# Tracked bomb disposal robot

**Who needs it and why**
- Police and army disposal teams must inspect, lift and carry off suspect objects without sending a person forward.
- We build to order, about 30 a year. Most customers want their own tool, radio or sensor fitted.

**What it must do**
- Lift 5 kg at full reach, with the jaws at least 700 mm ahead of the tracks.
- Take objects from the floor, and from 1,100 mm high with the gripper level.
- Grip objects up to 150 mm wide.
- Drive at 0.8 m/s on the flat, and climb a 20° ramp carrying its load.
- Drive home if it sheds a track.
- Clear 80 mm under the hull.
- Give a view from 800 mm or higher, over at least 270°.
- Take commands and send video over 2 km of open ground.
- Work two hours on a charge, half of it driving.

**Limits**
- Width 750 mm at most, for doorways.
- Ready for transport: 1,700 mm long and 1,400 mm high at most, for a van.
- Mass 100 kg at most, so that four people can lift it.
- Supply: 24 V, rated at 900 W.
- Tool flange to ISO 9409-1-50-4-M6.

**Conditions**
- Rain, splashes and mud; no wading.
- Shocks of 2 g from kerbs and transport.

**Safety and service**
- A stop button on the robot, or a lost command link, must stop the tracks and the arm. Neither may roll or drop.
- One person changes the battery within ten minutes, with hand tools.

**Cost**
- Parts, bought units and labour: 14,000 euros a robot at most.
- With 30 a year and changes for most customers, one-off tooling must stay small.

# The design

## What the loads come to

I plan on 86 kg of robot plus 5 kg of payload, 893 N in all. On a 20° ramp the slope pulls with 305 N, and rolling drag at a tenth of the load square to the slope adds 84 N. At the track's 134 mm radius that is 26 N m a side. Turning on the spot at a friction of 0.6 asks about as much.

With the arm stretched level, the closed jaws lie 1,572 mm from the shoulder. The payload makes 5 × 9.81 × 1.57 = 77 N m there, and the arm's own weight about 138 N m more. I size the shoulder for 215 N m.

## A shoulder at the rear, and no turret

A shoulder at the front, 225 mm ahead of the middle axle, needs only 467 mm of boom to reach 700 mm past the tracks. At 60° its level gripper then stands at 788 mm, well short of 1,100, and a longer boom there would tip the robot sooner. I put the shoulder 225 mm behind the middle axle. The boom passes over the hull and carries the wrist to 1,286 mm.

Stretched out on the flat, arm and load tip the robot with about 115 N m about the front axle, against some 210 N m that holds it down.

A turret would add a slewing bearing and a drive under that 215 N m. The tracks can aim the arm instead, and the cost aim decides for them.

## Tyres inside the tracks

A moulded belt on toothed wheels cannot slip, but it needs a far larger mould than a single link does, and once it is shed the robot stands on sprockets. I use three bought 260 mm air tyres a side inside a link track. Without the track, four driven tyres remain and the hull drops by only 17 mm. The price is a friction drive, which can slip in mud.

Each side has a 40 N m, 68 rpm gear motor with a spring brake. Two 08B chains on equal 15-tooth sprockets drive the front and rear axles; the middle wheel idles. At the 70 N m peak a chain pulls 70 / 0.0305 = 2.3 kN, about an eighth of its breaking load.

The C45 axles are 20 mm thick and run in two 6004 bearings with centres 44 mm apart. If the front pair carries everything at 2 g, each wheel takes 900 N, 37 mm outside its bearing. With peak torque added, the axle sees about 88 MPa there. The long chain is harder on it: its 2.3 kN pulls 39 mm inside the inner bearing and, with the torque, makes about 140 MPa, where C45 yields at about 300. The rated 40 N m bends the turning axle with 66 MPa; doubled for the notch at the bearing seat, that is 132 against a fatigue strength of about 250.

Each end axle slides 13 mm. One sets the long chain and the other the track; a tension sprocket sets the short chain. The 26 mm of loop that this gives spans half a link, so a worn track can lose one half link.

## Reach from a telescope

An elbow halfway along the boom would carry about 115 N m, more than twice what the wrist gear gives. A telescope needs a screw actuator, three bought ball slides and four acetal pads instead. Fully out, the pads at mouth and tail stand 146 mm apart and take 94 N m. Their friction and the weight ask about 320 N at the worst boom angle, and the actuator gives 500 N.

Two 1,500 N screw actuators lift the boom. Their lever is shortest with the boom level, at 170 mm: 3,000 × 0.17 = 510 N m against 215. They lock themselves.

Both booms are boxes of 6061 plate. The outer sides are 3 mm and the inner 4 mm. Floors and roofs are 8 mm, so that their edges take threads, and windows or pockets lighten them. Dowels set each box true.

## A wrist that gives way

Payload and gripper ask about 41 N m of the pitch gear, which is rated at 52 and peaks at 80. A knock on a kerb could exceed that, so a slip clutch lies between gear and boom. A disc spring, pressed down by 1.3 mm, gives 4.4 kN on two linings: 0.25 × 4,430 × (0.035 + 0.020) = 61 N m. A friction of 0.2 to 0.3 puts the slip between 49 and 73 N m, to be tested. After a slip the wrist must find its zero again.

The gripper's cranks are 115 mm long, meshed by toothed sectors, and parallel links keep the jaws square. The 30 N m worm motor gives 30 / (2 × 0.115) = 130 N a jaw or more. Two jaws then hold 49 N at any friction above 0.19.

## Thirty a year

Laser-cut plate, sawn slotted profile and turned parts need no tooling, and a customer's change is a new cutting file. Profile grooves on the deck take nuts anywhere.

Two parts earn tools. Track links come to 78 × 30 = 2,340 a year, so they are moulded in glass-filled PP. Rim halves are spun on one mandrel. The 120 half links are cut from acetal plate. Hull sides are 8 mm plate pocketed to 2 mm between ribs, which saves mass without a casting.

## Power, leads and the stop line

A 24 V, 30 Ah pack feeds an isolator and a contactor. The stop button and a watchdog relay lie in series with the line that alone holds the contactor, the drive controller's enable input and the track brakes. Cameras and radios stay on through a 12 V converter.

The leads of wrist and gripper run along the boom as one loom, then as three 4.5 mm leads through a cable chain of 34 mm radius, 7.5 diameters. Two cases on the rear rack hold the boards, with keyed plugs underneath.

## Building and opening it

Each hull side is built on the bench with axles, motor and chains. Frame members join the two; floor, rear plate and deck are bedded in silicone. Rack, arm and mast follow, then the wheels. Each track is pinned up in two halves, drawn over soft tyres and closed with two pins.

The 6.3 kg battery slides out behind a hatch with six screws, which also opens the way to the rear chains. Six more screws free the front plate, with fuses and front chains behind it.

## Check against the brief

**Arm.** 5 kg at full reach: met; shoulder 215 of 510 N m, wrist 41 of 52. Reach ahead of the tracks: met, 826 mm with the jaws fully open. Floor to 1,100 mm: met, 1,286 mm with the gripper level. Grip width: met, 180 mm.

**Driving.** Speed: met, 0.95 m/s. Ramp: met for torque, 26 of 40 N m; the grip of plastic treads on a wet ramp is to be tested. Driving home without a track: to be tested. Clearance: met, 92 mm under the floor's screw heads and 88 mm under the tail rollers.

**View and radio.** Camera: met while the boom stays below 46°, about 935 mm when level, over 310°; with the boom higher, part of the pan is barred. Work at 1,100 mm needs no higher boom: the shoulder lies at 364 mm, and the wrist up to 1,043 mm along the boom and 40 mm square to it, so at 45° the level gripper stands at 364 + 738 + 28 = 1,130 mm. Range: the command radio is rated for 2 km; both links are to be tested.

**Energy.** One hour's driving at 250 W and two hours of 70 W for the rest take 390 of 720 Wh; to be tested. Supply: met, 24 V and about 620 W on the ramp; short peaks go above 900 W.

**Size and mass.** Width: met, 652 mm over the pin heads. Length: met, about 1,510 mm with the gripper hanging. Height: met, 1,245 mm to the whip's tip. Mass: met; I aimed at 75 kg, but my sum of the pieces gives 86 kg, so the first robot must be weighed.

**Tool flange.** Missed in two points. Bolt circle, threads and diameters follow the standard, but the centring is a raised 31.5 mm spigot where the standard has a recess, and a pressed-in dowel fills the locating hole. A standard tool needs an adapter. The roll spindle must get the recess, an open hole and the roll's stop pin, which now comes off with the palm, and the palm roof the spigot and the dowel. The 8 mm flange is too thin for that: a recess 7 mm deep would leave 1 mm of metal round the 25 mm neck. How a thicker flange and its stop pin fit under the wrist has to be worked out.

**Conditions, safety, service.** Rain and splashes: to be tested; the sliding bearing flanges and slot covers lie metal on metal, so the floor has two drains. Mud: not shown; on the ramp the tyres must pull 195 N a side through muddy links, and if a trial shows slip, the drive wheels need teeth. 2 g: met at the axles; the rest is to be tested. Stop and hold: to be tested. Battery change: to be tested.

**Cost.** Not costed, so this stays open: pieces, bought units, labour and the two tools have to be priced against the 14,000 euros before release. Flat plate, stock profile, bought actuators and tyres, and the missing turret serve it.

**Tipping.** Facing down a 20° ramp with the arm stretched and loaded, almost no tipping margin is left, so the arm must be drawn in. A tilt sensor on the hull's floor gives the controller the slope, by which it limits the reach and lets the robot travel on a slope only with the arm in, as braking on the ramp could itself tip it; on the flat the tracks still aim the stretched arm, at a crawl. The reach that each slope allows, and the speed of that crawl, have to be worked out.

**Poses still to bar.** The gripper hangs plumb only up to a boom angle of 25°. With the boom above 46° the camera hood can strike it, with the boom below 13° the hanging gripper can strike the floor, and with the telescope in, the gripper can strike the front plate; the controller must bar those poses. Its limits for them aren't in the model yet, and the robot can't be released without them.

## Nose-heavy on a ramp, and closed to standard tools

A safe reach on slopes is still missed. The tilt sensor is in the model that follows, but the limits that the controller must draw from it are not. They hold up its release: the robot could pitch over with a suspect object in its jaws. The changed flange is not in the model either, and holds up the release too: a customer's own standard tool would need an adapter. The limits for the poses still to bar and the costing are needed before release as well.

design.py (build123d, millimetres) builds the pieces and their assembly, and ends with product, the parts list, where each made piece names the folder of its shop programs. Its other words: bodies: what moves as one, the first standing still; joins: how the copies of a body hold; joints: a tree, each at 0 in the pose drawn; stops: copies that meet at the end of a range; loops: pins that close a linkage; couples: gears, screws, belts and cables; cables: drawn only; order: each copy with the way it comes from, and how far; show: about six seconds of the product at work; slings: cloth or cord fast to two bodies; yearly: how many are made in a year; spec: the ratings, loads, sizes and flows of such a product; drives: what moves each axis; tools: tool points with their payload. Part 1 of 6:

FILE: design.py
"""Six-wheel tracked bomb disposal robot. x runs forward, y to its left, z up; the origin lies on the floor under the middle axle."""
import math
from contextlib import contextmanager

from build123d import *


X, Y, Z = Vector(1, 0, 0), Vector(0, 1, 0), Vector(0, 0, 1)
BOTH = (1, -1)  # left and right, or front and rear
CLEAR = {2.5: 2.9, 3: 3.4, 4: 4.5, 5: 5.5, 6: 6.6, 8: 9, 10: 11}  # clearance holes, ISO 273 medium
PITCH = {2.5: 0.45, 3: 0.5, 4: 0.7, 5: 0.8, 6: 1, 8: 1.25, 10: 1.5}
LEAD_IN, TIGHT, SNUG = 0.5, 0.02, 0.01  # a seat for a bearing or a dowel is so much under its size, and one for a thin-section bearing so much
DOWEL, DOWEL_L, POCKET_R = 4, 12, 10
SPRING_PIN_D, SPRING_PIN_L, SPRING_PIN_WALL, SPRING_PIN_CHAMFER, SPRING_PIN_SLOT = 4, 16, 0.8, 0.75, 0.48  # ISO 8752, as fitted
CIRCLIPS = {10: (9.6, 1, 1.8, 3.3), 12: (11.5, 1, 1.8, 3.3), 16: (15.2, 1, 2.2, 3.7), 17: (16.2, 1, 2.3, 3.8), 20: (19, 1.2, 2.6, 4)}  # DIN 471: groove, thickness, width, lug


def sin(angle):
    return math.sin(math.radians(angle))


def cos(angle):
    return math.cos(math.radians(angle))


def ring_of(circle, count=4, first=45):
    """Evenly spaced places on a bolt circle."""
    return [(circle / 2 * cos(first + 360 * k / count), circle / 2 * sin(first + 360 * k / count)) for k in range(count)]


def corners(x, y):
    return [(a * x, b * y) for a in BOTH for b in BOTH]


def solve(rising, low, high):
    """Where a rising function passes zero."""
    for _ in range(36):
        middle = (low + high) / 2
        low, high = (middle, high) if rising(middle) < 0 else (low, middle)
    return middle


# ---------------------------------------------------------------- tracks and wheels
AXLE_PITCH = 300
TRACK_Y = 271  # middle of each track; its pins clear the hull's screws when it runs against its guides
LINKS, LINK_PITCH, LINK_W, LINK_T = 40, 50.8, 100, 13
LINK_WEB, LINK_WALL, LINK_DRAFT = 3.5, 3, 1
KNUCKLE_W, KNUCKLE_PLAY, TRACK_PIN, PIN_PLAY = 50, 0.25, 5, 0.2  # the middle knuckle, its play a side, and the M5 pin with its play
PIN_HOLE, PULLED_PITCH = TRACK_PIN + PIN_PLAY, LINK_PITCH + PIN_PLAY  # the loop is laid out with the play pulled out of every joint
HALF_PITCH, HALF_T, HALF_SHOULDER, HALF_AT = PULLED_PITCH / 2 - PIN_PLAY, 12, 8.5, 29  # two half links stand for one link; one comes out when the track has worn long
MASTER_PIN = 6  # over the middle wheel; the other one lies under it
BLOCK_L, BLOCK_W, BLOCK_PITCH, BLOCK_TOP, BLOCK_WALL = 22, 26, 31, 12.5, 3.8  # three hollow tread blocks
GUIDE_T, GUIDE_R, GUIDE_W, GUIDE_H, GUIDE_HALF, GUIDE_SPLAY = 1.2, 6, 22, 56, 45, 5
FIRST_PIN = 10.7  # from above the rear axle to the first pin of the upper run
TYRE_D, TYRE_W, TYRE_BEAD, TREAD_DEEP, TREAD_BLOCKS = 260, 85, 100, 3, 40
RIM_T, RIM_D, RIM_DEEP, RIM_SEAT, RIM_BOLTS = 1.2, 128, 35, 24, 72
RIM_SCREW_L, RIM_SCREW_FLANGE = 12, (17.8, 1.5)  # ISO 7380-2 M8; its flange holds the outboard half close to the bend, against the tyre's 2.1 bar
VALVE_Z, VALVE_HOLE = 11, 9.5
HUB_D, HUB_FLANGE, HUB_FLANGE_T, HUB_IN, HUB_OUT = 44, 88, 8, -21, 33  # along the axle, from the middle of the tyre
HUB_NECK = 32  # of the drive hubs, behind the flange
WASHER_D, WASHER_T = 50, 3


def on_track(way, radius):
    """The point that lies so far along the loop of the pins, from above the rear axle forward."""
    run, half = 2 * AXLE_PITCH, 2 * AXLE_PITCH + math.pi * radius
    side, way = (1 if way % (2 * half) < half else -1), way % half
    turn = max(way - run, 0) / radius
    return Vector(min(way, run) - AXLE_PITCH + radius * math.sin(turn), 0, radius * math.cos(turn)) * side


def half_track(radius):
    ways = [FIRST_PIN]
    for _ in range(LINKS // 2):
        ways.append(solve(lambda w: (on_track(w, radius) - on_track(ways[-1], radius)).length - PULLED_PITCH, ways[-1] + PULLED_PITCH - 1, ways[-1] + PULLED_PITCH + 1))
    return ways


PIN_R = solve(lambda r: 2 * AXLE_PITCH + math.pi * r + FIRST_PIN - half_track(r)[-1], TYRE_D / 2, TYRE_D / 2 + LINK_T)  # the pulled loop lies 2 to 4 deep in the tyres, whose air keeps it taut
TRACK_PINS = [on_track(way, PIN_R) * side for side in BOTH for way in half_track(PIN_R)[:-1]]
AXLE_Z = round(PIN_R + BLOCK_TOP, 1)

# ---------------------------------------------------------------- hull
HULL_W, HULL_LOW, DECK_Z = 400, 95, 290
SKIN, DECK_T, THIN, SIDE_T, SIDE_SKIN = 3, 2.5, 2, 8, 2  # rack; deck; floor and ends; the sides, and what their pockets leave
MEMBER, RAIL = 30, 40  # slotted profiles, slot 8
SECTIONS = {30: (2.2, 8.25, 5, 9, 4.2), 40: (2.5, 10.25, 8.5, 13.5, 6.5)}  # the light series: lip, half width behind it, its depth, depth of the floor, corner void
SLOT_W, CORE_HOLE, END_TAP = 8.2, 6.8, 22
END_X = 355  # middle of the corner members and the cross rails
SIDE_L = 2 * END_X + MEMBER
HULL_L = SIDE_L + 2 * THIN
GASKET_T, GASKET_GAP, GASKET_W = 4.5, 3, 6  # soft closed-cell EPDM under the front plate and the hatch; each screw has a stop that sets the gap
NOSE_X = HULL_L / 2 + GASKET_GAP
FLOOR_Z, ROOF_Z, WALL_Y = HULL_LOW + THIN, DECK_Z - DECK_T, HULL_W / 2 - SIDE_T
LOW_Z, HIGH_Z = FLOOR_Z + MEMBER / 2, ROOF_Z - MEMBER / 2
HIGH_X = 255  # members under the brackets
MEMBERS = [(0, LOW_Z)] + [(s * x, z) for x, z in ((END_X, LOW_Z), (END_X, HIGH_Z), (HIGH_X, HIGH_Z)) for s in BOTH]
VOID_WALL = 1.6
VOID_AT = MEMBER / 2 - VOID_WALL - SECTIONS[MEMBER][4] / 2
MEMBER_DOWELS = [(x - math.copysign(VOID_AT, x), z + math.copysign(VOID_AT, LOW_Z + HIGH_Z - 2 * z)) for x, z in MEMBERS]  # each stands in a corner void, and keeps its member square
FLOOR_SCREWS = [(x, s * 110) for x in (-END_X, 0, END_X) for s in BOTH]
SEAM_Y, SEAM_TAP, LOW_SEAM, HIGH_SEAM = WALL_Y + SIDE_T / 2, 11, (-300, -150, 150, 300), (-300, -150, 0, 150, 300)  # floor and deck are screwed to the sides' edges
DRAINS, DRAIN_D = [(s * 60, 0) for s in BOTH], 3
END_SCREWS = [(y, z) for y in (-182, 0, 182) for z in (LOW_Z, HIGH_Z)]
RAIL_Y, RAIL_TOP, RAIL_BOLT_Y = 70, DECK_Z + RAIL, 180
RAIL_WASHER = (25, 4)  # it bridges the slot and its lips
RAIL_SCREWS = [(x, s * RAIL_Y) for x in (-300, -150, 120) for s in BOTH]
DECK_SCREWS = [(-HIGH_X, s * 125) for s in BOTH]
DRIVE_EYE_Z, DRIVE_EYE_SCREWS = 238, 18
GLAND_HOLE, GLAND_H = 20.2, 27
ANGLE_L, ANGLE_W, ANGLE_T, ANGLE_HOLE = 38, 35, 4, 22  # corner brackets
DECK_CLIPS, LEAD_CLIP_D, LEAD_CLIP_REACH = [(-130, -180), (20, -180), (-230, 25), (-100, 0), (150, 0)], 6, 11  # where the leads on the deck are held
DECK_GLAND = (-295, 160)
ISOLATOR_AT, CHARGE_AT = (170, 232), (172, 196)  # in the rear plate
CONNECTORS, COUPLING_L, SOCKET_FLANGE, SOCKET_BACK = {"Small": (13, 16), "Large": (23, 27), "Charge": (17, 21)}, 8, 2, 9  # keyed round plugs: thread and body
PLUG_H, ELBOW_Z, ELBOW_L = 30, 19, 32  # the large plug is an elbow

# ---------------------------------------------------------------- drive
AXLE_D, AXLE_IN, AXLE_COLLAR = 20, 142, 25
AXLE_BEARING, JOURNAL = (20, 42, 12), 20.01  # 6004 on a k6 seat
IDLER_BEARING = (17, 35, 10)  # 6003
SHAFT_BEARING, THIN_SEAT, SEAT_RELIEF = (20, 32, 7), 6, 0.5  # a 6804 in the hull's side carries the end of the motor's shaft
HOUSING_IN, HOUSING_OUT, HOUSING_D, HOUSING_FLANGE, HOUSING_FLANGE_T, HOUSING_BOLTS = 184, 248, 50, 94, 8, corners(17, 33)
OUTER_BEARING_Y, SEAL_W, BEARING_SHOULDER = 228, 7, 37
AXLE_TRAVEL = 13  # each end axle slides along the hull, and a jack screw pushes it out: the long chain's axle to tighten that chain, the short chain's to tighten the track
JACK_X, JACK, JACK_OFF, JACK_SCREWS, JACK_SCREW_L = 174, (16, 20, 40), 13, 13, 120  # head and lock nut stand off the side between two tyres, where a spanner reaches them
STUB_FLANGE, STUB_BOLTS, STUB_D, STUB_PILOT = 55, corners(17, 12.5), 28, 20
CHAIN_PITCH, TEETH, SPROCKET_T, SPROCKET_L, SPROCKET_D = 12.7, 15, 7.2, 28, 66.2  # ISO 606 08B-1
CHAIN_ROLLER, CHAIN_INNER, CHAIN_PLATE, SPROCKET_HUB, SPROCKET_SCREW = 8.51, 7.75, 11.8, 45, 14
SPACER_D, SPACER_T, SPACERS = 26, 3, 3
SPROCKET_IN, TWIN_L = HOUSING_IN - SPROCKET_L - SPACERS * SPACER_T, SPROCKET_L + SPACER_T  # the motor's sprocket has two rows
LONG_Y, SHORT_Y = SPROCKET_IN + SPROCKET_T / 2, SPROCKET_IN + TWIN_L - SPROCKET_T / 2
AXLE_GROOVE = SPROCKET_IN - 1.5  # at the axle's free end, where nothing bends it
KEY_W, KEY_SEAT, KEY_TOP = 6, 6.5, 12.8  # DIN 6885 on a 20 shaft: width, and both floors from the axis
WHEEL_KEY, SPROCKET_KEY = (TRACK_Y + 2, 32), (SPROCKET_IN + TWIN_L / 2, 25)  # middle and length
CHAIN_R = CHAIN_PITCH / 2 / sin(180 / TEETH)
SHORT_CHAIN, LONG_CHAIN, SPARE_PITCHES = 54, 74, 2  # pitches; a tension sprocket takes up the spare ones of the short chain, wherever the track wants its axle
SHORT_C, LONG_C = ((n - TEETH) / 2 * CHAIN_PITCH for n in (SHORT_CHAIN - SPARE_PITCHES, LONG_CHAIN))
MOTOR_X = (LONG_C**2 - SHORT_C**2) / (4 * AXLE_PITCH)
MOTOR_Z = AXLE_Z + math.sqrt(SHORT_C**2 - (AXLE_PITCH - MOTOR_X) ** 2)
TENSION_X, TENSION_TRAVEL, TENSION_FOOT, TENSION_HUB, SLOT_COVER = 200, 26, 34, 42, (70, 3)  # its post is clamped from outside, through an upright slot
TENSION_Z = solve(lambda z: math.hypot(TENSION_X - MOTOR_X, z - MOTOR_Z) + math.hypot(AXLE_PITCH - TENSION_X, z - AXLE_Z) - SHORT_C - SPARE_PITCHES * CHAIN_PITCH, MOTOR_Z, ROOF_Z)
SHAFT_BEARING_Y, SHAFT_SPACER_D, SHAFT_SPACER_PLAY = WALL_Y + THIN_SEAT - SHAFT_BEARING[2], 23.5, 0.2  # a spacer behind the sprocket keeps that bearing in its seat
MOTOR_Y, MOTOR_D, MOTOR_L, MOTOR_PILOT, MOTOR_BOLTS, MOTOR_SOCKET = 132, 72, 205, 45, 60, (44, 0, -147)
MOTOR_PLATE_T, MOTOR_POSTS, POST_D = 5, corners(30, 58), 14
POST_L = WALL_Y - MOTOR_Y - MOTOR_PLATE_T
GUARDS = {"Short guard": ((302, 205), -39, 90, 32), "Chain guard": ((-247, 207), 13, 168, 54)}  # middle, slope, long, wide; they keep the leads off the chains
GUARD_T = 1
SIDE_RIB = 14
SIDE_LOW, SIDE_HIGH = FLOOR_Z + SIDE_RIB, ROOF_Z - SIDE_RIB
JACK_IN, JACK_OUT, TENSION_OUT = JACK_X - 10, JACK_X + 10, TENSION_X + TENSION_FOOT / 2 + 1  # the ribs that carry the jacks and the tension post
SIDE_POCKETS = [  # from and to along the hull, and from and to in height
    (-340, -262, 208, 257), (-242, -200, SIDE_LOW, 257), (-226, -JACK_OUT, SIDE_LOW, SIDE_HIGH), (-JACK_IN, -28, SIDE_LOW, SIDE_HIGH), (-54, -6, 181, SIDE_HIGH),
    (6, 49, 181, 247), (52, 90, SIDE_LOW, 175), (52, 90, 224, SIDE_HIGH), (93, 140, 152, 247), (114, JACK_IN, SIDE_LOW, SIDE_HIGH),
    (JACK_OUT, 242, SIDE_LOW, 194), (TENSION_OUT, 242, 170, 257), (286, 340, 208, 257)]

# ---------------------------------------------------------------- hull electrics
BATTERY, BATTERY_REAR = (225, 200, 118), -342  # it slides out between the rear members
BATTERY_FRONT = BATTERY_REAR + BATTERY[0]
HANDLE_Z, HANDLE_OUT, BATTERY_SOCKET = 38, 26, (-70, 82)
TRAY_T, TRAY_REAR, TRAY_FRONT, TRAY_SIDE, TRAY_SCREWS = 1.5, -368, 15, 16, [(x, s * 60) for x in (-END_X, 0) for s in BOTH]
TRAY_Z, STRIP, STRIP_Y = FLOOR_Z + MEMBER, (245, 20, 4), 80
BATTERY_Z = TRAY_Z + TRAY_T + STRIP[2]
BATTERY_PAD = (25, 160, 10)  # foam; one presses on the pack's top, and one on its handle
OPENING, HATCH, HATCH_LAP, HATCH_SCREWS = 104, 111, 23, [(y, z) for y in (-100, 0, 100) for z in (LOW_Z, HIGH_Z)]  # half widths
HATCH_T, CLINCH_HOLE = 3, 7.1
HULL_CLIP_D, HULL_CLIP_REACH, LANE_Y = 16, 16, 122  # the heavy leads run inboard of the chains
FLOOR_UNITS = {  # middle, size, distance between the two screws
    "Drive controller": ((195, -72), (90, 120, 38), 100), "Converter": ((295, -85), (64, 74, 32), 56),
    "Contactor": ((180, 95), (50, 66, 62), 48), "Return diode": ((180, 25), (30, 50, 24), 38), "Distribution block": ((290, 45), (76, 110, 36), 90),
    "Tilt sensor": ((224, 35), (30, 50, 26), 36)}
WAYS, COLUMNS = {"converter": -39, "stop": -13, "arm": 13, "12 V": 39}, {"in": -28, "out": 4, "minus": 28}  # the block's four fuses, each with its own terminals, and its minus bar

# ---------------------------------------------------------------- shoulder and boom; u runs along the boom from its pivot, w across it
PIVOT_X, PIVOT_Z, BOOM_ANGLE = -225, 364, 11.5
BOOM_W, BOOM_T, BOOM_REAR, BOOM_FRONT, BOOM_LOW, BOOM_HIGH = 141, 3, -14, 664, -20, 118
WEB_T, WEB_SKIN, WEB_START, WEB_RIB, EDGE_TAP, BOOM_TAP = 8, 2, 16, 14, 15, 16
BOOM_IN = BOOM_W / 2 - BOOM_T
SLIDE_DEEP, SLIDE_PLAY = 10, 0.5  # a ball slide wants 0.2 to 0.8 more room than it is thick
SLIDE_GAP = SLIDE_DEEP + SLIDE_PLAY
FLOOR_W, ROOF_W = -SLIDE_GAP - WEB_T / 2, BOOM_HIGH - 6  # middles of the bottom and top plates
BOOM_SCREWS = (140, 342, 544)
BOOM_DOWELS, INNER_DOWELS = (24, 647), (400, 780)  # they set each box true; the front one stands in a slot
CLIP_PLAY = 0.6  # a side, for the coat and the plates' tolerance
ROOF_SCREWS = (60, 240, 440)
SPARE_HOLES, SPARE_W = (101, 262, 308, 345, 510, 583), 96
CHEEK_T, CHEEK_FRONT, CHEEK_R = 8, 82, 30
CHEEK_BOLTS, END_PLATE_U, END_PLATE_SCREWS = [(52, 23), (52, 55), (52, 87)], 2, (47, 89)
SHOULDER_PIN, SHOULDER_BUSH = 12, 14
EAR_T, EAR_Y, EAR_R, EAR_BACK, EAR_FOOT = 4, BOOM_W / 2 + CHEEK_T + 1.8, 12, 56, 54
EAR_SCREWS = (-44, -12)
LIFT_U, LIFT_W, LIFT_BAR, LIFT_Y = 175, 97, 16, 115
FOOT_X, FOOT_Z, FOOT_T, FOOT_GAP, FOOT_L = 216, 311, 3, 21, 72
FOOT_SCREWS, FOOT_SPARE = (HIGH_X - FOOT_X, 62), [(20, 18), (42, 10)]
EYE_PIN, ROD_D = 10, 20
LIFT_SHUT, LIFT_STROKE, ACTUATOR_BOX, ACTUATOR_OFF = 305, 200, (14, 36), 38
REACH_SHUT, REACH_STROKE, REACH_OUT, REACH_U = 405, 300, 160, 30  # the telescope's actuator
SLIDE_L, SLIDE_H, SLIDE_T, SLIDE_INNER, SLIDE_SPARE = 500, 35, 1.2, 26.6, (10, 48)
OUTER_RAIL_HOLES, INNER_RAIL_HOLES = (37, 261, 453), (35, 250, 465)
OUTER_RAIL_U = [BOOM_FRONT - h for h in OUTER_RAIL_HOLES]
INNER_RAIL_U = [BOOM_FRONT + REACH_OUT - h for h in INNER_RAIL_HOLES]
INNER_T, INNER_H, INNER_REAR, INNER_END, WRIST_U = 4, 80, 326, 847, 903
INNER_FLOOR_END, BULKHEAD_LOW = 824, 16  # they stand back, so that the wrist can swing under the boom
INNER_OUT = BOOM_IN - SLIDE_GAP
INNER_IN, AXIS_W = INNER_OUT - INNER_T, INNER_H / 2
INNER_SCREWS, BULKHEAD_SCREWS = (336, 550, 739), (23, 57)
WEAR_PLAY = 0.2  # acetal pads take the inner boom's moment off the slides: two at the mouth below, two at the tail above
MOUTH_PAD, MOUTH_PAD_Y, MOUTH_SCREWS = (630, BOOM_FRONT, 12), 50, (637, 657)  # from, to, thick
TAIL_PAD, TAIL_PAD_LOW, TAIL_PAD_SCREWS = (346, 376, 10), 66, (353, 369)
ROD_U = REACH_U + REACH_SHUT + REACH_OUT
SLEEVE_D, SLEEVE_WALL = 14, 1.5
LOOM_D, CLIP_T, CLIP_REACH = 10, 1.4, 13  # the clips are as wide as the loom, and grip it
LOOM_Y = 50
LOOM_CLIPS = list(zip(ROOF_SCREWS, (-30, LOOM_Y, LOOM_Y)))  # the loom crosses the roof, and runs on behind the cable chain
DRAG_W, DRAG_H, DRAG_PITCH, DRAG_R, DRAG_LOOP, DRAG_START, DRAG_SCREWS = 36, 24, 25, 34, 285, 500, 25
DRAG_ROOM = 6  # between the chain's last link and the boom's roof, with the telescope right in
DRAG_END = BOOM_FRONT + REACH_OUT + DRAG_ROOM + DRAG_H / 2
ARM_LEAD_D, ARM_LEADS = 4.5, {"pitch": 5, "grip": 0, "roll": -5}  # three chain-grade leads lie side by side in the chain, which bends them to 7.5 diameters
LEAD_CLAMP, CLAMP_GAP, CLAMP_SCREWS = (38, 10, 10), (15, 4), 14  # wide, high, thick; one squeezes the leads at each end of the chain
BOOM_CLAMP_U, INNER_CLAMP_U = BOOM_SCREWS[2], 808

# ---------------------------------------------------------------- wrist; measured from the pitch axis, z up along the housing
WRIST_LEAN = 6.5
WRIST_X, WRIST_Y, WRIST_T, WRIST_TOP, WRIST_END, WRIST_R = 37, 51, 8, 42, 262, 25
WRIST_IN = WRIST_Y - WRIST_T
COVER_T, COVER_TOP, COVER_SCREW = 2, 40, 135
WRIST_SPARE_X = 8  # a screw shuts a spare tapped hole in the top of the right side, for a tool or a camera
UPPER_SHELF, LOWER_SHELF, SHELF_SCREW_X = 63, 222, 30
WRIST_POCKETS, WRIST_POCKET_W, WRIST_SKIN = [(-COVER_SCREW + 8, -UPPER_SHELF - 10), (-LOWER_SHELF + 10, -COVER_SCREW - 8)], 64, 2.5
PITCH_BEARING = (35, 47, 7)  # 6807
OUTPUT_D, OUTPUT_KEY, OUTPUT_KEY_TOP, OUTPUT_BOLTS, OUTPUT_L, OUTPUT_COLLAR = 14, 5, 9.3, 26, 15, 39
OUTPUT_PINS = ring_of(OUTPUT_BOLTS, 2, 90)  # spring pins between the screws carry the torque
# A slip clutch lies between the pitch gear and the boom. A disc spring squeezes the right inner side and its two linings with 4.7 kN;
# it slips at 60 to 72 N m, above the 41 that the payload asks and under the gear's peak of 80
CLUTCH_D, CLUTCH_T, LINING_T, CLUTCH_BOSS, CLUTCH_FLATS, CLUTCH_FLATS_L, CLUTCH_PLAY, CLUTCH_HEAD = 76, 3, 1, 35.5, 30, 10, 0.2, 42
DISC_SPRING, DISC_SPRING_H = (71, 36, 2, 4.6), 3.3  # DIN 2093 C: outside, bore, thick, free height; and its height as fitted
OUTPUT_FLANGE, OUTPUT_FACE, CLUTCH_Z = 43.5, INNER_IN - LINING_T, INNER_OUT + LINING_T  # to the right of the boom's middle
CLUTCH_SEAT = CLUTCH_Z + CLUTCH_T + DISC_SPRING_H
PITCH_D, PITCH_PILOT, PITCH_BOLTS, PITCH_CAN, PITCH_CAN_AT = 72, 44, ring_of(60, 6, 30), 31, (20, 27)  # a strain wave gear of size 20 behind a worm stage
LEAD_HOLE, WRIST_SOCKETS = (-16, 31), [(-29, -165), (-29, -195)]  # in the upper shelf, and in the rear cover
ROLL_D, ROLL_REAR, ROLL_L, ROLL_PILOT, ROLL_SCREWS, ROLL_SHAFT, ROLL_SHAFT_L = 42, 35, 160, 25, 35, 10, 36
ROLL_KEY, ROLL_KEY_TOP = 3, 6.4  # DIN 6885 on a 10 shaft
ROLL_HOUSING_D, ROLL_BOLTS, ROLL_SPAN, ROLL_STOP_R = 62, 52, 30, 44
ROLL_LIMIT = round(180 - 2 * math.degrees(math.asin(3 / ROLL_STOP_R)), 1)  # two 6 dowels meet
ROLL_HOUSING_L = WRIST_END - LOWER_SHELF - WEB_T / 2
END_PLATE_T = 6
FLANGE_D, FLANGE_T, FLANGE_BOLTS, FLANGE_PILOT = 63, 8, 50, 31.5  # ISO 9409-1-50-4-M6
PALM_TOP = WRIST_END + END_PLATE_T + 1 + FLANGE_T

# ---------------------------------------------------------------- gripper; measured from the top of the palm
GRIP_T, PALM_IN, PALM_Y, PALM_LOW, PALM_SCREW_Y = 6, 40, 72, 72, 50
GEAR_MODULE, GEAR_TEETH, GEAR_BACKLASH, GEAR_Z = 2, 46, 0.5, -44
GEAR_Y = GEAR_MODULE * GEAR_TEETH / 2
CRANK_L, CRANK_ANGLE, CRANK_HEAD, CRANK_END = 115, 53, 26, 14
STAY_Y, STAY_Z, STAY_R = -20, -38, 11  # the inner links' pivots, from the outer links'
TIE_SCREWS, TIE_W = (52, 68), 30
WORM_WHEEL, WORM_OFF, WORM_TILT, GRIP_SOCKET = 46, 30, 20, (-29, 14)  # a worm gear set of size 030
GEARBOX_SCREWS = [(y - GEAR_Y, z + GEAR_Z) for y, z in corners(19, 19)]
JAW_Y, JAW_Z, JAW_H, JAW_SCREWS = -50, -95, 70, 13  # from the knee
JAW_GRID = [(a * 25, b * 21) for a in (-1, 0, 1) for b in (-1, 0, 1)]
PAD_D, PAD_H, JAW_OPEN = 15, 10, 180
PAD_Y = JAW_Y - WEB_T / 2 - PAD_H
PIVOT_D, PIVOT_BUSH, LAYER_GAP = 6, 8, 1.25
CRANK_X, PALM_X, STAY_X = (PALM_IN + GRIP_T / 2 + k * (GRIP_T + LAYER_GAP) for k in (1, 0, -1))  # the three layers

# ---------------------------------------------------------------- rack, mast and tail
RACK_TOP, RACK_LOW, RACK_X, POST_TOP = 700, 292, -END_X - RAIL / 2, 990
CASE, CASE_Y, CASE_Z, CASE_WALL, LID_H = (190, 280, 90), 103, 517, 3, 20
CASE_SCREWS, PORT_Z, LID_SEAT, CASE_PANEL = corners(85, 131), 55, 6, 4
PORT_PLACES = (-62, -31, -4, 22, 52)  # in each case's underside, outward from its middle
PORTS = {"left": {"left link": "Gland", "aerials": "Gland", "lamp": "Small", "camera": "Small", "hull": "Large"},
         "right": {"right link": "Gland", "telescope": "Small", "left lift": "Small", "right lift": "Small", "arm": "Large"}}
RACK_HOLES, RACK_HOLE_Z, RACK_HOLE_D = (-155, 0, 155), 356, 35
GROMMETS = {"Rack": (RACK_HOLE_D, 28, 42, SKIN), "Wrist": (10, 6.5, 12.5, WEB_T)}  # hole, bore, flange, panel
SHELF_Z, SHELF_T, SHELF_L, SHELF_DEEP, SHELF_SCREWS = 682, 2, 240, 40, (-107, -33, 33, 107)
RACK_SCREWS = [(s * y, z) for y, z in ((RAIL_Y, 364), (130, DECK_Z + RAIL / 2)) for s in BOTH]
VIDEO_AERIAL = (26, -20)  # behind the rack plate, and across
VIDEO_L, WHIP_L = 58, 255
BOARD, BOARD_R, BOARD_HOLES, BOARD_Y, BOARD_Z = (120, 80, 1.6), 2, corners(55, 35), 60, 13
RADIO_FOOT, RADIO_H, RADIO_WINDOW = 3, 20, (-63, 63, -116, -4)  # the radios lie on the rack plate, which takes their heat
FEEDS, BRIDGES = ("command radio", "video transmitter", "mast camera", "driving camera", "tilt servo", "lamp", "stop button"), (-18, 2, 22, 42)
PLUGS = {"supply": (-54, 21), "bus in": (-55, -15), "bus out": (-55, -24), "contactor": (55, -8), **{name: (11 * k - 22, 33) for k, name in enumerate(FEEDS)},
         **{f"{kind} {n}": (x + beside, y) for n, x in enumerate(BRIDGES, 1) for kind, beside, y in (("motor", 1.9, 34), ("encoder", -6, -34))}}  # pin 1 of each, on its board
STOP_AT = (0, -20)  # in the left lid
LAMP_AT, LAMP_D, LAMP_SCREW_Y, LAMP_FOOT_T, LENS_H = (325, 118, 386), 82, 70, 3, 48
MAST_X, MAST_Y, MAST_TOP, COLLAR_Z, COLLAR_H, COLLAR_D = -180, 160, 818, 596, 48, 45
LOWER_TUBE, UPPER_TUBE, UPPER_LOW = (38, 2.5), (32, 1.5), 560
MAST_FOOT, MAST_FOOT_T, MAST_FOOT_H, MAST_BOLTS = 70, 6, 36, 58
DOUBLER_T, DOUBLER = 4, (-57, 70, -66, 31)  # it spreads the mast's moment under the deck
LOWER_TOP, COLLAR_SCREWS = COLLAR_Z + 36, (12, 26)
FOOT_SET_SCREWS, COLLAR_SET_SCREWS = (13, 30), ((19, LOWER_TUBE[0]), (43, UPPER_TUBE[0]))  # they take the play out of the tubes' seats
PLUG_L, PLUG_RIM, PLUG_FLOOR, PAN_BUSH, PAN_SCREWS, PAN_SHAFT, PAN_PILOT, PAN_L = 26, 7, 10, (20, 23, 16.5, 30, 1.5), 16, 6, 10, 80
TURNTABLE_D, TURNTABLE_T, SERVO_SCREWS, PAN_FLAT = 46, 8, corners(8, 12.5), 2.5
PAN_RANGE, PAN_STOP_R, PAN_STOP_AT, PAN_PIN_L = [-130, 180], 19.5, 25, 16  # two pins under the turntable meet one in the plug, before the hood can reach the antenna post
PAN_PINS = [(PAN_STOP_R * cos(a), PAN_STOP_R * sin(a)) for end in PAN_RANGE for a in [PAN_STOP_AT - end - math.copysign(math.degrees(math.asin(DOWEL / PAN_STOP_R)), end)]]
TURNTABLE_Z = MAST_TOP + PLUG_RIM + PAN_BUSH[4]
TILT_Z, TILT_ANGLE = 858, 20
CRADLE_T, CRADLE_IN, CRADLE_TOP, CAMERA_SCREWS, HORN_SCREW = 2, 28, 38, (-30, 45), 8
CAMERA_W, CAMERA_TOP, CAMERA_REAR, CAMERA_FRONT, HOOD_TOP, HOOD_FRONT = 104, 116, -100, 105, 124, 150
TAIL_X, TAIL_Z, TAIL_Y, TAIL_T, TAIL_R, TAIL_FLANGE, TAIL_SCREW_Y = -725, 112, 148, 6, 9, 36, 122
ROLLER_D, ROLLER_W, ROLLER_HUB, ROLLER_SLEEVE = 48, 24, 30, 28


# ================================================================ sketches and features that many pieces share
def at(x=0.0, y=0.0, z=0.0, up=Z, along=None):
    """A place whose z axis points along up, and whose x axis along along."""
    return Location(Plane((x, y, z), x_dir=along or (Y if abs(up.X) > 0.9 else X), z_dir=up))


def holes(d, places, depth=None):
    with Locations(*places):
        Hole(d / 2, depth)


def countersinks(thread, places):
    with Locations(*places):
        CounterSinkHole(CLEAR[thread] / 2, 1.12 * thread + 0.02, counter_sink_angle=90)  # ISO 10642


def block(x0, x1, y0, y1, z0, z1, mode=Mode.ADD):
    with Locations(((x0 + x1) / 2, (y0 + y1) / 2, (z0 + z1) / 2)):
        Box(abs(x1 - x0), abs(y1 - y0), abs(z1 - z0), mode=mode)


def rod(d, length, places=((0, 0, 0),), mode=Mode.ADD):
    with Locations(*places):
        Cylinder(d / 2, length, align=(Align.CENTER, Align.CENTER, Align.MIN), mode=mode)


def outline(*points, plane=Plane.XY):
    """A polygon; a third number rounds that corner."""
    with BuildSketch(plane) as sketch:
        with BuildLine():
            Polyline(*[p[:2] for p in points], close=True)
        make_face()
        for x, y, r in [p for p in points if len(p) == 3]:
            fillet(sketch.vertices().sort_by_distance((x, y, 0))[0], r)
    return sketch.sketch


def panel(x0, x1, y0, y1, r=2):
    return outline((x0, y0, r), (x1, y0, r), (x1, y1, r), (x0, y1, r))


def lobes(a, b):
    """Two circles (x, y, radius) and the band that touches both."""
    way = math.degrees(math.atan2(b[1] - a[1], b[0] - a[0]))
    turn = math.degrees(math.acos((a[2] - b[2]) / math.dist(a[:2], b[:2])))
    on = lambda c, angle: (c[0] + c[2] * cos(way + angle), c[1] + c[2] * sin(way + angle))
    with BuildSketch() as sketch:
        with BuildLine():
            ThreePointArc(on(a, turn), on(a, 180), on(a, -turn))
            Line(on(a, -turn), on(b, -turn))
            ThreePointArc(on(b, -turn), on(b, 0), on(b, turn))
            Line(on(b, turn), on(a, turn))
        make_face()
    return sketch.sketch


def turned(*points):
    """Half the section of a round piece, as (diameter, z); a third number chamfers that corner."""
    with BuildSketch(Plane.XZ) as sketch:
        with BuildLine():
            Polyline(*[(p[0] / 2, p[1]) for p in points], close=True)
        make_face()
        for d, z, size in [p for p in points if len(p) == 3]:
            chamfer(sketch.vertices().sort_by_distance((d / 2, z, 0))[0], size)
    return sketch.sketch


def groove(d, z, size):
    """The corners of a DIN 471 groove that begins at z on a shaft of diameter d."""
    floor, thick = CIRCLIPS[size][:2]
    return (d, z), (floor, z), (floor, z + thick + 0.1), (d, z + thick + 0.1)


def folded(points, thick, radius, plane):
    """The section of a bent sheet, from the corners of its middle line and the inside radius."""
    points = [Vector(*p) for p in points]
    sides = [(b - a).normalized().rotate(Axis.Z, 90) for a, b in zip(points, points[1:])]
    mitres = [sides[0], *[(a + b) / (1 + a.dot(b)) for a, b in zip(sides, sides[1:])], sides[-1]]
    turns = [0, *[math.copysign(1, a.cross(b).Z) for a, b in zip(sides, sides[1:])], 0]
    edges = [[(*tuple(p + m * s * thick / 2)[:2], *([radius + thick * (t != s)] if t else [])) for p, m, t in zip(points, mitres, turns)] for s in BOTH]
    return outline(*edges[0], *edges[1][::-1], plane=plane)


def slotted(size):
    """A slotted profile: four grooves for hammer nuts, a core hole for M8, and a void in each corner."""
    lip, half, wide_to, floor, void = SECTIONS[size]
    face, low = size / 2, half - (floor - wide_to)
    side = [(face + 1, SLOT_W / 2), (face - lip, SLOT_W / 2), (face - lip, half), (face - wide_to, half), (face - floor, low)]
    slot = outline(*side, *[(x, -y) for x, y in side[::-1]])
    with BuildSketch() as section:
        RectangleRounded(size, size, 1.5)
        with PolarLocations(0, 4):
            add(slot, mode=Mode.SUBTRACT)
        with Locations(*corners(face - VOID_WALL - void / 2, face - VOID_WALL - void / 2)):
            RectangleRounded(void, void, 1.2, mode=Mode.SUBTRACT)
        Circle(CORE_HOLE / 2, mode=Mode.SUBTRACT)
    return section.sketch


# ================================================================ hull
def thin_seat(bearing):
    """The room for a thin-section bearing under z = 0; its floor touches the outer ring only."""
    seat, relief = bearing[1] - SNUG, bearing[1] - 4
    return round_piece((0, -THIN_SEAT - SEAT_RELIEF), (relief, -THIN_SEAT - SEAT_RELIEF), (relief, -THIN_SEAT), (seat, -THIN_SEAT), (seat, -LEAD_IN), (seat + 2 * LEAD_IN, 0), (0, 0))


def guard_place(name):
    """On the hull's side, with x along the hull and y up."""
    return Location(*GUARDS[name][:2])


def guard_screws(name):
    return [(s * (GUARDS[name][2] / 2 - 7), 9) for s in BOTH]


def make_hull_side():
    """The inner face looks up; it is pocketed between its ribs and pads."""
    with BuildPart() as side:
        with BuildSketch():
            add(panel(-SIDE_L / 2, SIDE_L / 2, FLOOR_Z, ROOF_Z, 1))
            with Locations(*[(s * AXLE_PITCH, AXLE_Z) for s in BOTH]):
                SlotCenterToCenter(AXLE_TRAVEL, HOUSING_D + 0.3, mode=Mode.SUBTRACT)
            with Locations((TENSION_X, TENSION_Z)):
                SlotCenterToCenter(TENSION_TRAVEL, CLEAR[10], rotation=90, mode=Mode.SUBTRACT)
        extrude(amount=SIDE_T)
        for pocket in SIDE_POCKETS:
            extrude(Plane.XY.offset(SIDE_SKIN) * panel(*pocket, POCKET_R), SIDE_T, dir=Z, mode=Mode.SUBTRACT)
        add(Pos(MOTOR_X, MOTOR_Z, SIDE_T) * thin_seat(SHAFT_BEARING), mode=Mode.SUBTRACT)
        holes(CLEAR[8], MEMBERS)
        holes(DOWEL - TIGHT, MEMBER_DOWELS)
        holes(6, [(s * AXLE_PITCH + x, AXLE_Z + z) for s in BOTH for x, z in HOUSING_BOLTS])
        holes(6, [(x, AXLE_Z + z) for x, z in corners(JACK_X, JACK_SCREWS)])
        holes(4, [guard_place(name) * Pos(*screw) for name in GUARDS for screw in guard_screws(name)])
        holes(STUB_PILOT + 0.3, [(0, AXLE_Z)])
        holes(CLEAR[6], [(x, AXLE_Z + z) for x, z in STUB_BOLTS] + [(MOTOR_X + x, MOTOR_Z + z) for x, z in MOTOR_POSTS])
        holes(4, [at(x, z, SIDE_T / 2, way) for seam, z, way in ((LOW_SEAM, FLOOR_Z, -Y), (HIGH_SEAM, ROOF_Z, Y)) for x in seam], SEAM_TAP)
    return side.part


def seam_screws(seam):
    return [(x, s * SEAM_Y) for x in seam for s in BOTH]


def make_hull_floor():
    with BuildPart() as floor:
        extrude(panel(-HULL_L / 2, NOSE_X, -HULL_W / 2, HULL_W / 2), THIN)
        holes(CLEAR[6], FLOOR_SCREWS)
        holes(CLEAR[4], [(x, y + s * apart / 2) for (x, y), _, apart in FLOOR_UNITS.values() for s in BOTH] + seam_screws(LOW_SEAM))
        holes(DRAIN_D, DRAINS)
    return floor.part


def port_hole(kind):
    return GLAND_HOLE if kind == "Gland" else CONNECTORS[kind][0] + 0.2


def make_deck():
    with BuildPart() as deck:
        extrude(panel(-HULL_L / 2, NOSE_X, -HULL_W / 2, HULL_W / 2), DECK_T)
        holes(CLEAR[6], corners(END_X, RAIL_BOLT_Y) + RAIL_SCREWS + DECK_SCREWS + [(FOOT_X + x, s * LIFT_Y) for x in FOOT_SCREWS for s in BOTH])
        holes(CLEAR[5], [(MAST_X + x, MAST_Y + y) for x, y in ring_of(MAST_BOLTS)] + [(x, y + LEAD_CLIP_REACH) for x, y in DECK_CLIPS])
        holes(GLAND_HOLE, [DECK_GLAND])
        holes(CLEAR[4], seam_screws(HIGH_SEAM))
        holes(port_hole("Small"), [(MAST_X, MAST_Y)])
    return deck.part


def make_mast_doubler():
    with BuildPart() as plate:
        extrude(panel(*DOUBLER, 8), DOUBLER_T)
        holes(24, [(0, 0)])
        holes(CLEAR[5], ring_of(MAST_BOLTS))
    return plate.part


def make_rail_washer():
    with BuildPart() as washer:
        rod(*RAIL_WASHER)
        holes(CLEAR[6], [(0, 0)])
    return washer.part


def make_front_plate():
    with BuildPart() as plate:
        extrude(panel(-HULL_W / 2, HULL_W / 2, FLOOR_Z, ROOF_Z, 1), THIN)
        holes(CLEAR[6], END_SCREWS)
        holes(CLEAR[3], [(s * DRIVE_EYE_SCREWS / 2, DRIVE_EYE_Z) for s in BOTH])
    return plate.part


def make_front_gasket():
    with BuildPart() as gasket:
        extrude(panel(-HULL_W / 2, HULL_W / 2, FLOOR_Z, ROOF_Z, 1), GASKET_T)
        extrude(panel(GASKET_W - HULL_W / 2, HULL_W / 2 - GASKET_W, FLOOR_Z + GASKET_W, ROOF_Z - GASKET_W, 3), GASKET_T, mode=Mode.SUBTRACT)
    return gasket.part


REAR_SCREWS, TAIL_SCREWS = [(y, z) for y, z in END_SCREWS if y], [(s * TAIL_SCREW_Y, z) for s in BOTH for z in (LOW_Z, HIGH_Z)]


def battery_way(half=OPENING, lap=0):
    return panel(-half, half, TRAY_Z - lap, ROOF_Z - MEMBER + lap, 3)


def make_rear_plate():
    with BuildPart() as plate:
        extrude(panel(-HULL_W / 2, HULL_W / 2, FLOOR_Z, ROOF_Z, 1), THIN)
        extrude(battery_way(), THIN, mode=Mode.SUBTRACT)
        holes(CLEAR[6], REAR_SCREWS + TAIL_SCREWS)
        holes(CLINCH_HOLE, HATCH_SCREWS)
        holes(22.3, [ISOLATOR_AT])
        holes(port_hole("Charge"), [CHARGE_AT])
    return plate.part


def make_hatch():
    with BuildPart() as hatch:
        extrude(battery_way(HATCH, HATCH_LAP), HATCH_T)
        holes(CLEAR[4], HATCH_SCREWS)
    return hatch.part


def make_hatch_gasket():
    with BuildPart() as gasket:
        extrude(battery_way(OPENING + GASKET_W, GASKET_W), GASKET_T)
        extrude(battery_way(), GASKET_T, mode=Mode.SUBTRACT)
    return gasket.part


def make_frame_member():
    with BuildPart() as member:
        extrude(slotted(MEMBER), WALL_Y, both=True)
        holes(8, [at(z=s * WALL_Y, up=Z * s) for s in BOTH], END_TAP)
    return member.part


def make_cross_rail():
    with BuildPart() as rail:
        extrude(slotted(RAIL), HULL_W / 2, both=True)
        holes(CLEAR[6], [at(z=s * RAIL_BOLT_Y, up=Y) for s in BOTH])
        holes(CLEAR[6], [at(z=s * RAIL_Y, up=way) for s in BOTH for way in (X, Y)])  # for the key that tightens the deck rails and the posts
    return rail.part


def make_deck_rail():
    with BuildPart() as rail:
        extrude(slotted(RAIL), END_X - RAIL / 2, both=True)
        holes(8, [at(z=s * (END_X - RAIL / 2), up=Z * s) for s in BOTH], END_TAP)
    return rail.part


def make_battery_tray():
    half = BATTERY[1] / 2 + 1 + TRAY_T / 2
    with BuildPart() as tray:
        extrude(folded([(-half, TRAY_SIDE), (-half, TRAY_T / 2), (half, TRAY_T / 2), (half, TRAY_SIDE)], TRAY_T, TRAY_T, Plane.YZ.offset(TRAY_REAR)), TRAY_FRONT - TRAY_REAR, dir=X)
        extrude(panel(MEMBER / 2 - END_X, BATTERY_FRONT - 16, 14 - STRIP_Y, STRIP_Y - 14, 8), TRAY_T, mode=Mode.SUBTRACT)
        for s in BOTH:
            extrude(panel(BATTERY_FRONT, -MEMBER / 2, s * 36, s * STRIP_Y, 8), TRAY_T, dir=Z, mode=Mode.SUBTRACT)
        holes(CLEAR[6], [*TRAY_SCREWS, (BATTERY_FRONT + ANGLE_HOLE, 0)])
    return tray.part


def tail_arm(side):
    """A triangular arm with a window, and a flange that is turned inward on the rear plate."""
    long = -TAIL_X - HULL_L / 2
    plane = Plane.XZ.offset(-TAIL_FLANGE)
    with BuildPart() as arm:
        extrude(folded([(-TAIL_T / 2, -side * TAIL_FLANGE), (-TAIL_T / 2, 0), (-long - 20, 0)], TAIL_T, TAIL_R, Plane.XY), ROOF_Z, dir=Z)
        extrude(outline((1, FLOOR_Z), (1, ROOF_Z), (-18, ROOF_Z), (-long - 14, TAIL_Z + 11, 11), (-long - 14, FLOOR_Z, 11), plane=plane), 2 * TAIL_FLANGE, dir=-Y, mode=Mode.INTERSECT)
        extrude(outline((-36, FLOOR_Z + 24, 8), (-36, ROOF_Z - 38, 8), (-long + 40, FLOOR_Z + 24, 5), plane=plane), 2 * TAIL_FLANGE, dir=-Y, mode=Mode.SUBTRACT)
        holes(8.2, [at(-long, 0, TAIL_Z, Y)])
        holes(CLEAR[6], [at(0, side * (TAIL_SCREW_Y - TAIL_Y), z, X) for z in (LOW_Z, HIGH_Z)])
    return arm.part


def make_left_tail_arm():
    return tail_arm(1)


def make_right_tail_arm():
    return tail_arm(-1)


# ================================================================ drive; round pieces lie along z, measured from the middle of the robot or of the tyre
def make_bearing_housing():
    seat, flange = AXLE_BEARING[1] - TIGHT, HULL_W / 2
    with BuildPart() as housing:
        revolve(turned((seat, HOUSING_IN, LEAD_IN), (HOUSING_D, HOUSING_IN, LEAD_IN), (HOUSING_D, flange), (HOUSING_FLANGE, flange, LEAD_IN), (HOUSING_FLANGE, flange + HOUSING_FLANGE_T, LEAD_IN),
                       (HOUSING_D, flange + HOUSING_FLANGE_T), (HOUSING_D, HOUSING_OUT, LEAD_IN), (seat, HOUSING_OUT, LEAD_IN), (seat, OUTER_BEARING_Y), (BEARING_SHOULDER, OUTER_BEARING_Y),
                       (BEARING_SHOULDER, HOUSING_IN + AXLE_BEARING[2]), (seat, HOUSING_IN + AXLE_BEARING[2])), Axis.Z)
        with BuildSketch(Plane.XY.offset(flange)):
            with Locations(*HOUSING_BOLTS):
                SlotCenterToCenter(AXLE_TRAVEL, CLEAR[6])
        extrude(amount=HOUSING_FLANGE_T, mode=Mode.SUBTRACT)
    return housing.part


def make_axle():
    collar, end = OUTER_BEARING_Y + AXLE_BEARING[2], TRACK_Y + HUB_OUT - 0.5
    with BuildPart() as axle:
        revolve(turned((0, AXLE_IN), (AXLE_D, AXLE_IN, 1), *groove(AXLE_D, AXLE_GROOVE, AXLE_D), (AXLE_D, HOUSING_IN - 6), (JOURNAL, HOUSING_IN - 5), (JOURNAL, collar), (AXLE_COLLAR, collar, LEAD_IN), (AXLE_COLLAR, TRACK_Y + HUB_IN, 1),
                       (AXLE_D, TRACK_Y + HUB_IN), (AXLE_D, end, 1), (0, end)), Axis.Z)
        with BuildSketch(Plane.YZ.offset(KEY_SEAT)):
            for middle, length in (WHEEL_KEY, SPROCKET_KEY):
                with Locations((0, middle)):
                    SlotOverall(length, KEY_W, rotation=90)
        extrude(amount=AXLE_D, mode=Mode.SUBTRACT)
        holes(8, [(0, 0, end)], END_TAP)
    return axle.part


def make_axle_spacer():
    return cut_bar(SPACER_D, SPACER_T, (SPACER_D - AXLE_D - 0.3) / 2)


def make_shaft_spacer():
    bore, low, high = AXLE_D + 0.1, SPROCKET_IN + TWIN_L, SHAFT_BEARING_Y - SHAFT_SPACER_PLAY
    with BuildPart() as spacer:
        revolve(turned((bore, low, 0.3), (SHAFT_SPACER_D, low, 0.3), (SHAFT_SPACER_D, high, 0.3), (bore, high, 0.3)), Axis.Z)
    return spacer.part

def make_jack_block():
    with BuildPart() as jack:
        Box(*JACK)
        holes(8, [at(y=JACK_OFF - JACK[1] / 2, up=X)])
        holes(CLEAR[6], [at(z=s * JACK_SCREWS, up=Y) for s in BOTH])
    return jack.part


def make_tension_post():
    d, _, wide = IDLER_BEARING
    low, high = SHORT_Y - wide / 2, SHORT_Y + wide / 2
    with BuildPart() as post:
        revolve(turned((0, low - 4.4), (d, low - 4.4, LEAD_IN), *groove(d, low - 1.1, d), (d, high), (22, high), (22, high + 2), (TENSION_FOOT, WALL_Y - 4), (TENSION_FOOT, WALL_Y, LEAD_IN), (0, WALL_Y)), Axis.Z)
        holes(10, [(0, 0, WALL_Y)], END_TAP)
    return post.part


def make_slot_cover():
    """It shuts the slot wherever the tension post stands."""
    with BuildPart() as cover:
        rod(*SLOT_COVER)
        holes(CLEAR[10], [(0, 0)])
    return cover.part


def guard(name):
    """Its flange lies on z = 0, and y points up."""
    long, wide = GUARDS[name][2:]
    with BuildPart() as sheet:
        extrude(folded([(16, GUARD_T / 2), (0, GUARD_T / 2), (0, wide), (-10, wide)], GUARD_T, GUARD_T, Plane.YZ), long / 2, both=True)
        holes(CLEAR[4], guard_screws(name))
    return sheet.part


def make_chain_guard():
    return guard("Chain guard")


def make_short_guard():
    return guard("Short guard")


def make_stub_axle():
    flange, seat, end, d = HULL_W / 2, TRACK_Y + HUB_IN, TRACK_Y + HUB_OUT + 0.1, IDLER_BEARING[0]
    with BuildPart() as stub:
        revolve(turned((0, WALL_Y), (STUB_PILOT, WALL_Y, LEAD_IN), (STUB_PILOT, flange), (STUB_FLANGE, flange, LEAD_IN), (STUB_FLANGE, flange + HOUSING_FLANGE_T, LEAD_IN), (STUB_D, flange + HOUSING_FLANGE_T),
                       (STUB_D, seat - 8), (22, seat - 2), (22, seat), (d, seat), (d, end, LEAD_IN), (0, end)), Axis.Z)
        holes(6, [(x, y, flange) for x, y in STUB_BOLTS])
        holes(8, [(0, 0, end)], END_TAP)
    return stub.part


def hub_outside(neck):
    back = -RIM_T - HUB_FLANGE_T
    return (neck, HUB_IN, LEAD_IN), (neck, back), (HUB_FLANGE, back, LEAD_IN), (HUB_FLANGE, -RIM_T, 1), (HUB_D, -RIM_T), (HUB_D, HUB_OUT, LEAD_IN)


def make_drive_hub():
    with BuildPart() as hub:
        revolve(turned((AXLE_D + 0.02, HUB_IN, LEAD_IN), *hub_outside(HUB_NECK), (AXLE_D + 0.02, HUB_OUT, LEAD_IN)), Axis.Z)
        block(0, KEY_TOP, -KEY_W / 2, KEY_W / 2, HUB_IN, HUB_OUT, Mode.SUBTRACT)  # keyway
        holes(8, ring_of(RIM_BOLTS))
    return hub.part


def make_idler_hub():
    seat, wide = IDLER_BEARING[1] - TIGHT, IDLER_BEARING[2]
    with BuildPart() as hub:
        revolve(turned((30, HUB_IN + wide), (seat, HUB_IN + wide), (seat, HUB_IN, LEAD_IN), *hub_outside(HUB_D), (seat, HUB_OUT, LEAD_IN), (seat, HUB_OUT - wide), (30, HUB_OUT - wide)), Axis.Z)
        holes(8, ring_of(RIM_BOLTS))
    return hub.part


RIM_LINE = [(HUB_D / 2 + 0.15, RIM_T / 2), ((TYRE_BEAD - RIM_T) / 2, RIM_T / 2), ((TYRE_BEAD - RIM_T) / 2, RIM_SEAT + 0.5), (RIM_D / 2 - 3.5, RIM_SEAT + 5.5), (RIM_D / 2 - 0.7, RIM_DEEP)]


def make_plain_rim_half():
    """The inboard half: the tube lies on unbroken sheet."""
    with BuildPart() as rim:
        revolve(folded(RIM_LINE, RIM_T, 3, Plane.XZ), Axis.Z)
        with Locations(*ring_of(RIM_BOLTS)):
            Cylinder(CLEAR[8] / 2, 4 * RIM_T, mode=Mode.SUBTRACT)
    return rim.part


def make_rim_half():
    with BuildPart() as rim:
        add(make_plain_rim_half())
        holes(VALVE_HOLE, [at(TYRE_BEAD / 2, 0, VALVE_Z, X)], 6)
    return rim.part


def make_wheel_washer():
    with BuildPart() as washer:
        rod(WASHER_D, WASHER_T)
        holes(CLEAR[8], [(0, 0)])
    return washer.part


def make_motor_plate():
    x, z = MOTOR_POSTS[0]
    with BuildPart() as plate:
        extrude(panel(-x - 8, x + 8, -z - 8, z + 8, 8), MOTOR_PLATE_T)
        holes(6, [(0, -z)])  # for a cable clip
        holes(MOTOR_PILOT + 0.3, [(0, 0)])
        holes(CLEAR[6], MOTOR_POSTS)
        holes(CLEAR[5], ring_of(MOTOR_BOLTS))
    return plate.part


def make_motor_post():
    with BuildPart() as post:
        revolve(turned((0, 0), (POST_D, 0, LEAD_IN), (POST_D, POST_L, LEAD_IN), (0, POST_L)), Axis.Z)
        holes(6, [at(up=-Z), at(z=POST_L)], 17)
    return post.part


# ================================================================ track; a link lies along x, its tread toward +z
def link_body():
    """The link's outside: one knuckle at the rear, two at the front, drafted both ways from the pins' plane."""
    pin, r, half, narrow, wide = LINK_PITCH / 2, LINK_T / 2, LINK_W / 2, KNUCKLE_W / 2, KNUCKLE_W / 2 + KNUCKLE_PLAY
    inner = pin - r - 1.5
    side = [(-pin - r - 1, narrow), (-inner, narrow), (-inner, half), (pin + r + 1, half), (pin + r + 1, wide), (inner, wide)]
    plan = outline(*side, *[(x, -y) for x, y in side[::-1]])
    with BuildPart() as body:
        extrude(plan, r + 1, dir=Z, taper=LINK_DRAFT)
        mirror(about=Plane.XY)
        with BuildSketch(Plane.XZ):
            SlotCenterToCenter(LINK_PITCH, LINK_T)
        extrude(amount=LINK_W, both=True, mode=Mode.INTERSECT)
        with BuildSketch(Plane.XY.offset(GUIDE_T - r)):
            Rectangle(GUIDE_W + 0.4, LINK_W + 10)
        extrude(amount=-r, taper=-LINK_DRAFT, mode=Mode.SUBTRACT)  # seat of the guide
    return body.part


def link_pocket():
    """The hollow round the tread blocks; it reaches into the knuckles, so that their walls are even."""
    short, long = LINK_PITCH / 2 - LINK_T / 2 - 1 - LINK_WALL, (LINK_PITCH - PIN_HOLE) / 2 - LINK_WALL
    narrow, wide, half = KNUCKLE_W / 2 - LINK_WALL, KNUCKLE_W / 2 + KNUCKLE_PLAY + LINK_WALL, LINK_W / 2 - LINK_WALL
    side = [(-long, narrow), (-short, narrow), (-short, half), (long, half), (long, wide), (short, wide)]
    with BuildPart() as pocket:
        extrude(outline(*[(x, y, 1) for x, y in side], *[(x, -y, 1) for x, y in side[::-1]], plane=Plane.XY.offset(LINK_WEB - LINK_T / 2)), LINK_T, dir=Z, taper=-LINK_DRAFT)
    return pocket.part


def make_track_link():
    floor = LINK_WEB - LINK_T / 2
    blocks = [(0, k * BLOCK_PITCH) for k in (-1, 0, 1)]
    with BuildPart() as link:
        add(link_body())
        add(link_pocket(), mode=Mode.SUBTRACT)
        with BuildSketch(Plane.XY.offset(floor)):
            with Locations(*blocks):
                RectangleRounded(BLOCK_L, BLOCK_W, 4)
        extrude(amount=BLOCK_TOP - floor, taper=LINK_DRAFT)
        with BuildSketch(Plane.XY.offset(floor)):
            with Locations(*blocks):
                RectangleRounded(BLOCK_L - 2 * BLOCK_WALL, BLOCK_W - 2 * BLOCK_WALL, 1)
        extrude(amount=BLOCK_TOP - floor, taper=-LINK_DRAFT, mode=Mode.SUBTRACT)
        with BuildSketch(Plane.XY.offset(floor)):  # bosses for the guide's screws
            with Locations(*blocks[::2]):
                Circle(3.8)
        extrude(amount=8.5, taper=LINK_DRAFT)
        holes(2.7, blocks[::2])
        holes(PIN_HOLE, [at(s * LINK_PITCH / 2, up=Y) for s in BOTH])
    return link.part


def make_half_link():
    end, inner, half, narrow = (HALF_PITCH + HALF_T) / 2, HALF_PITCH / 2 - HALF_SHOULDER, LINK_W / 2, KNUCKLE_W / 2
    side = [(-end, narrow, 1), (-inner, narrow, 1), (-inner, half, 1), (end, half, 1), (end, narrow + KNUCKLE_PLAY, 1), (inner, narrow + KNUCKLE_PLAY, 1)]
    with BuildPart() as link:
        extrude(outline(*side, *[(x, -y, r) for x, y, r in side[::-1]]), HALF_T / 2, both=True)
        holes(PIN_HOLE, [at(s * HALF_PITCH / 2, up=Y) for s in BOTH])
    return link.part


def make_track_guide():
    tip, low = GUIDE_HALF + GUIDE_H * sin(GUIDE_SPLAY), -GUIDE_T / 2 - GUIDE_H * cos(GUIDE_SPLAY)
    with BuildPart() as guide:
        extrude(folded([(-tip, low), (-GUIDE_HALF, -GUIDE_T / 2), (GUIDE_HALF, -GUIDE_T / 2), (tip, low)], GUIDE_T, GUIDE_R, Plane.YZ), GUIDE_W / 2, both=True)
        fillet([e for e in guide.edges() if abs(e.length - GUIDE_T) < 0.01 and e.center().Z < low + 1], GUIDE_W / 2 - 0.5)
        holes(3.9, [(0, s * BLOCK_PITCH) for s in BOTH])
    return guide.part


# ================================================================ shoulder and boom
def pivot_bracket(side):
    """A triangular ear with a foot turned under the boom; the origin lies on the rail, under the pivot."""
    high, y = PIVOT_Z - RAIL_TOP, side * (EAR_Y + EAR_T / 2)
    with BuildPart() as bracket:
        extrude(folded([(side * EAR_FOOT, EAR_T / 2), (y, EAR_T / 2), (y, high + 2 * EAR_R)], EAR_T, EAR_T, Plane.YZ), EAR_BACK, both=True)
        extrude(outline((-EAR_BACK, -1), (EAR_R, -1), (EAR_R, high + 21, EAR_R), (-EAR_BACK, 14), plane=Plane.XZ), 2 * EAR_Y, both=True, mode=Mode.INTERSECT)
        holes(SHOULDER_PIN, [at(z=high, up=Y)])
        with Locations(*[(x, side * RAIL_Y) for x in EAR_SCREWS]):
            Cylinder(CLEAR[6] / 2, 4 * EAR_T, mode=Mode.SUBTRACT)
    return bracket.part


def make_left_pivot_bracket():
    return pivot_bracket(1)


def make_right_pivot_bracket():
    return pivot_bracket(-1)


def clipped_pin(size, half):
    """A pin with a circlip groove at each end, half from its middle."""
    d, end = size - 0.04, half + 4
    with BuildPart() as pin:
        revolve(turned((0, -end), (d, -end, LEAD_IN), *groove(d, -half - 1.1, size), *groove(d, half, size), (d, end, LEAD_IN), (0, end)), Axis.Z)
    return pin.part


def make_shoulder_pin():
    return clipped_pin(SHOULDER_PIN, EAR_Y + EAR_T + CLIP_PLAY)


def make_foot_pin():
    return clipped_pin(EYE_PIN, FOOT_GAP / 2 + FOOT_T + 0.1)


def make_lift_bar():
    bar, eye, collar, clip = LIFT_BAR - 0.04, EYE_PIN - 0.04, LIFT_Y - ROD_D / 2 - 0.3, LIFT_Y + ROD_D / 2 + 0.3
    with BuildPart() as part:
        revolve(turned((0, 0), (bar, 0), *groove(bar, BOOM_W / 2 + CLIP_PLAY, LIFT_BAR), (bar, collar, LEAD_IN), (eye, collar), *groove(eye, clip, EYE_PIN), (eye, clip + 4, LEAD_IN), (0, clip + 4)), Axis.Z)
        mirror(about=Plane.XY)
    return part.part
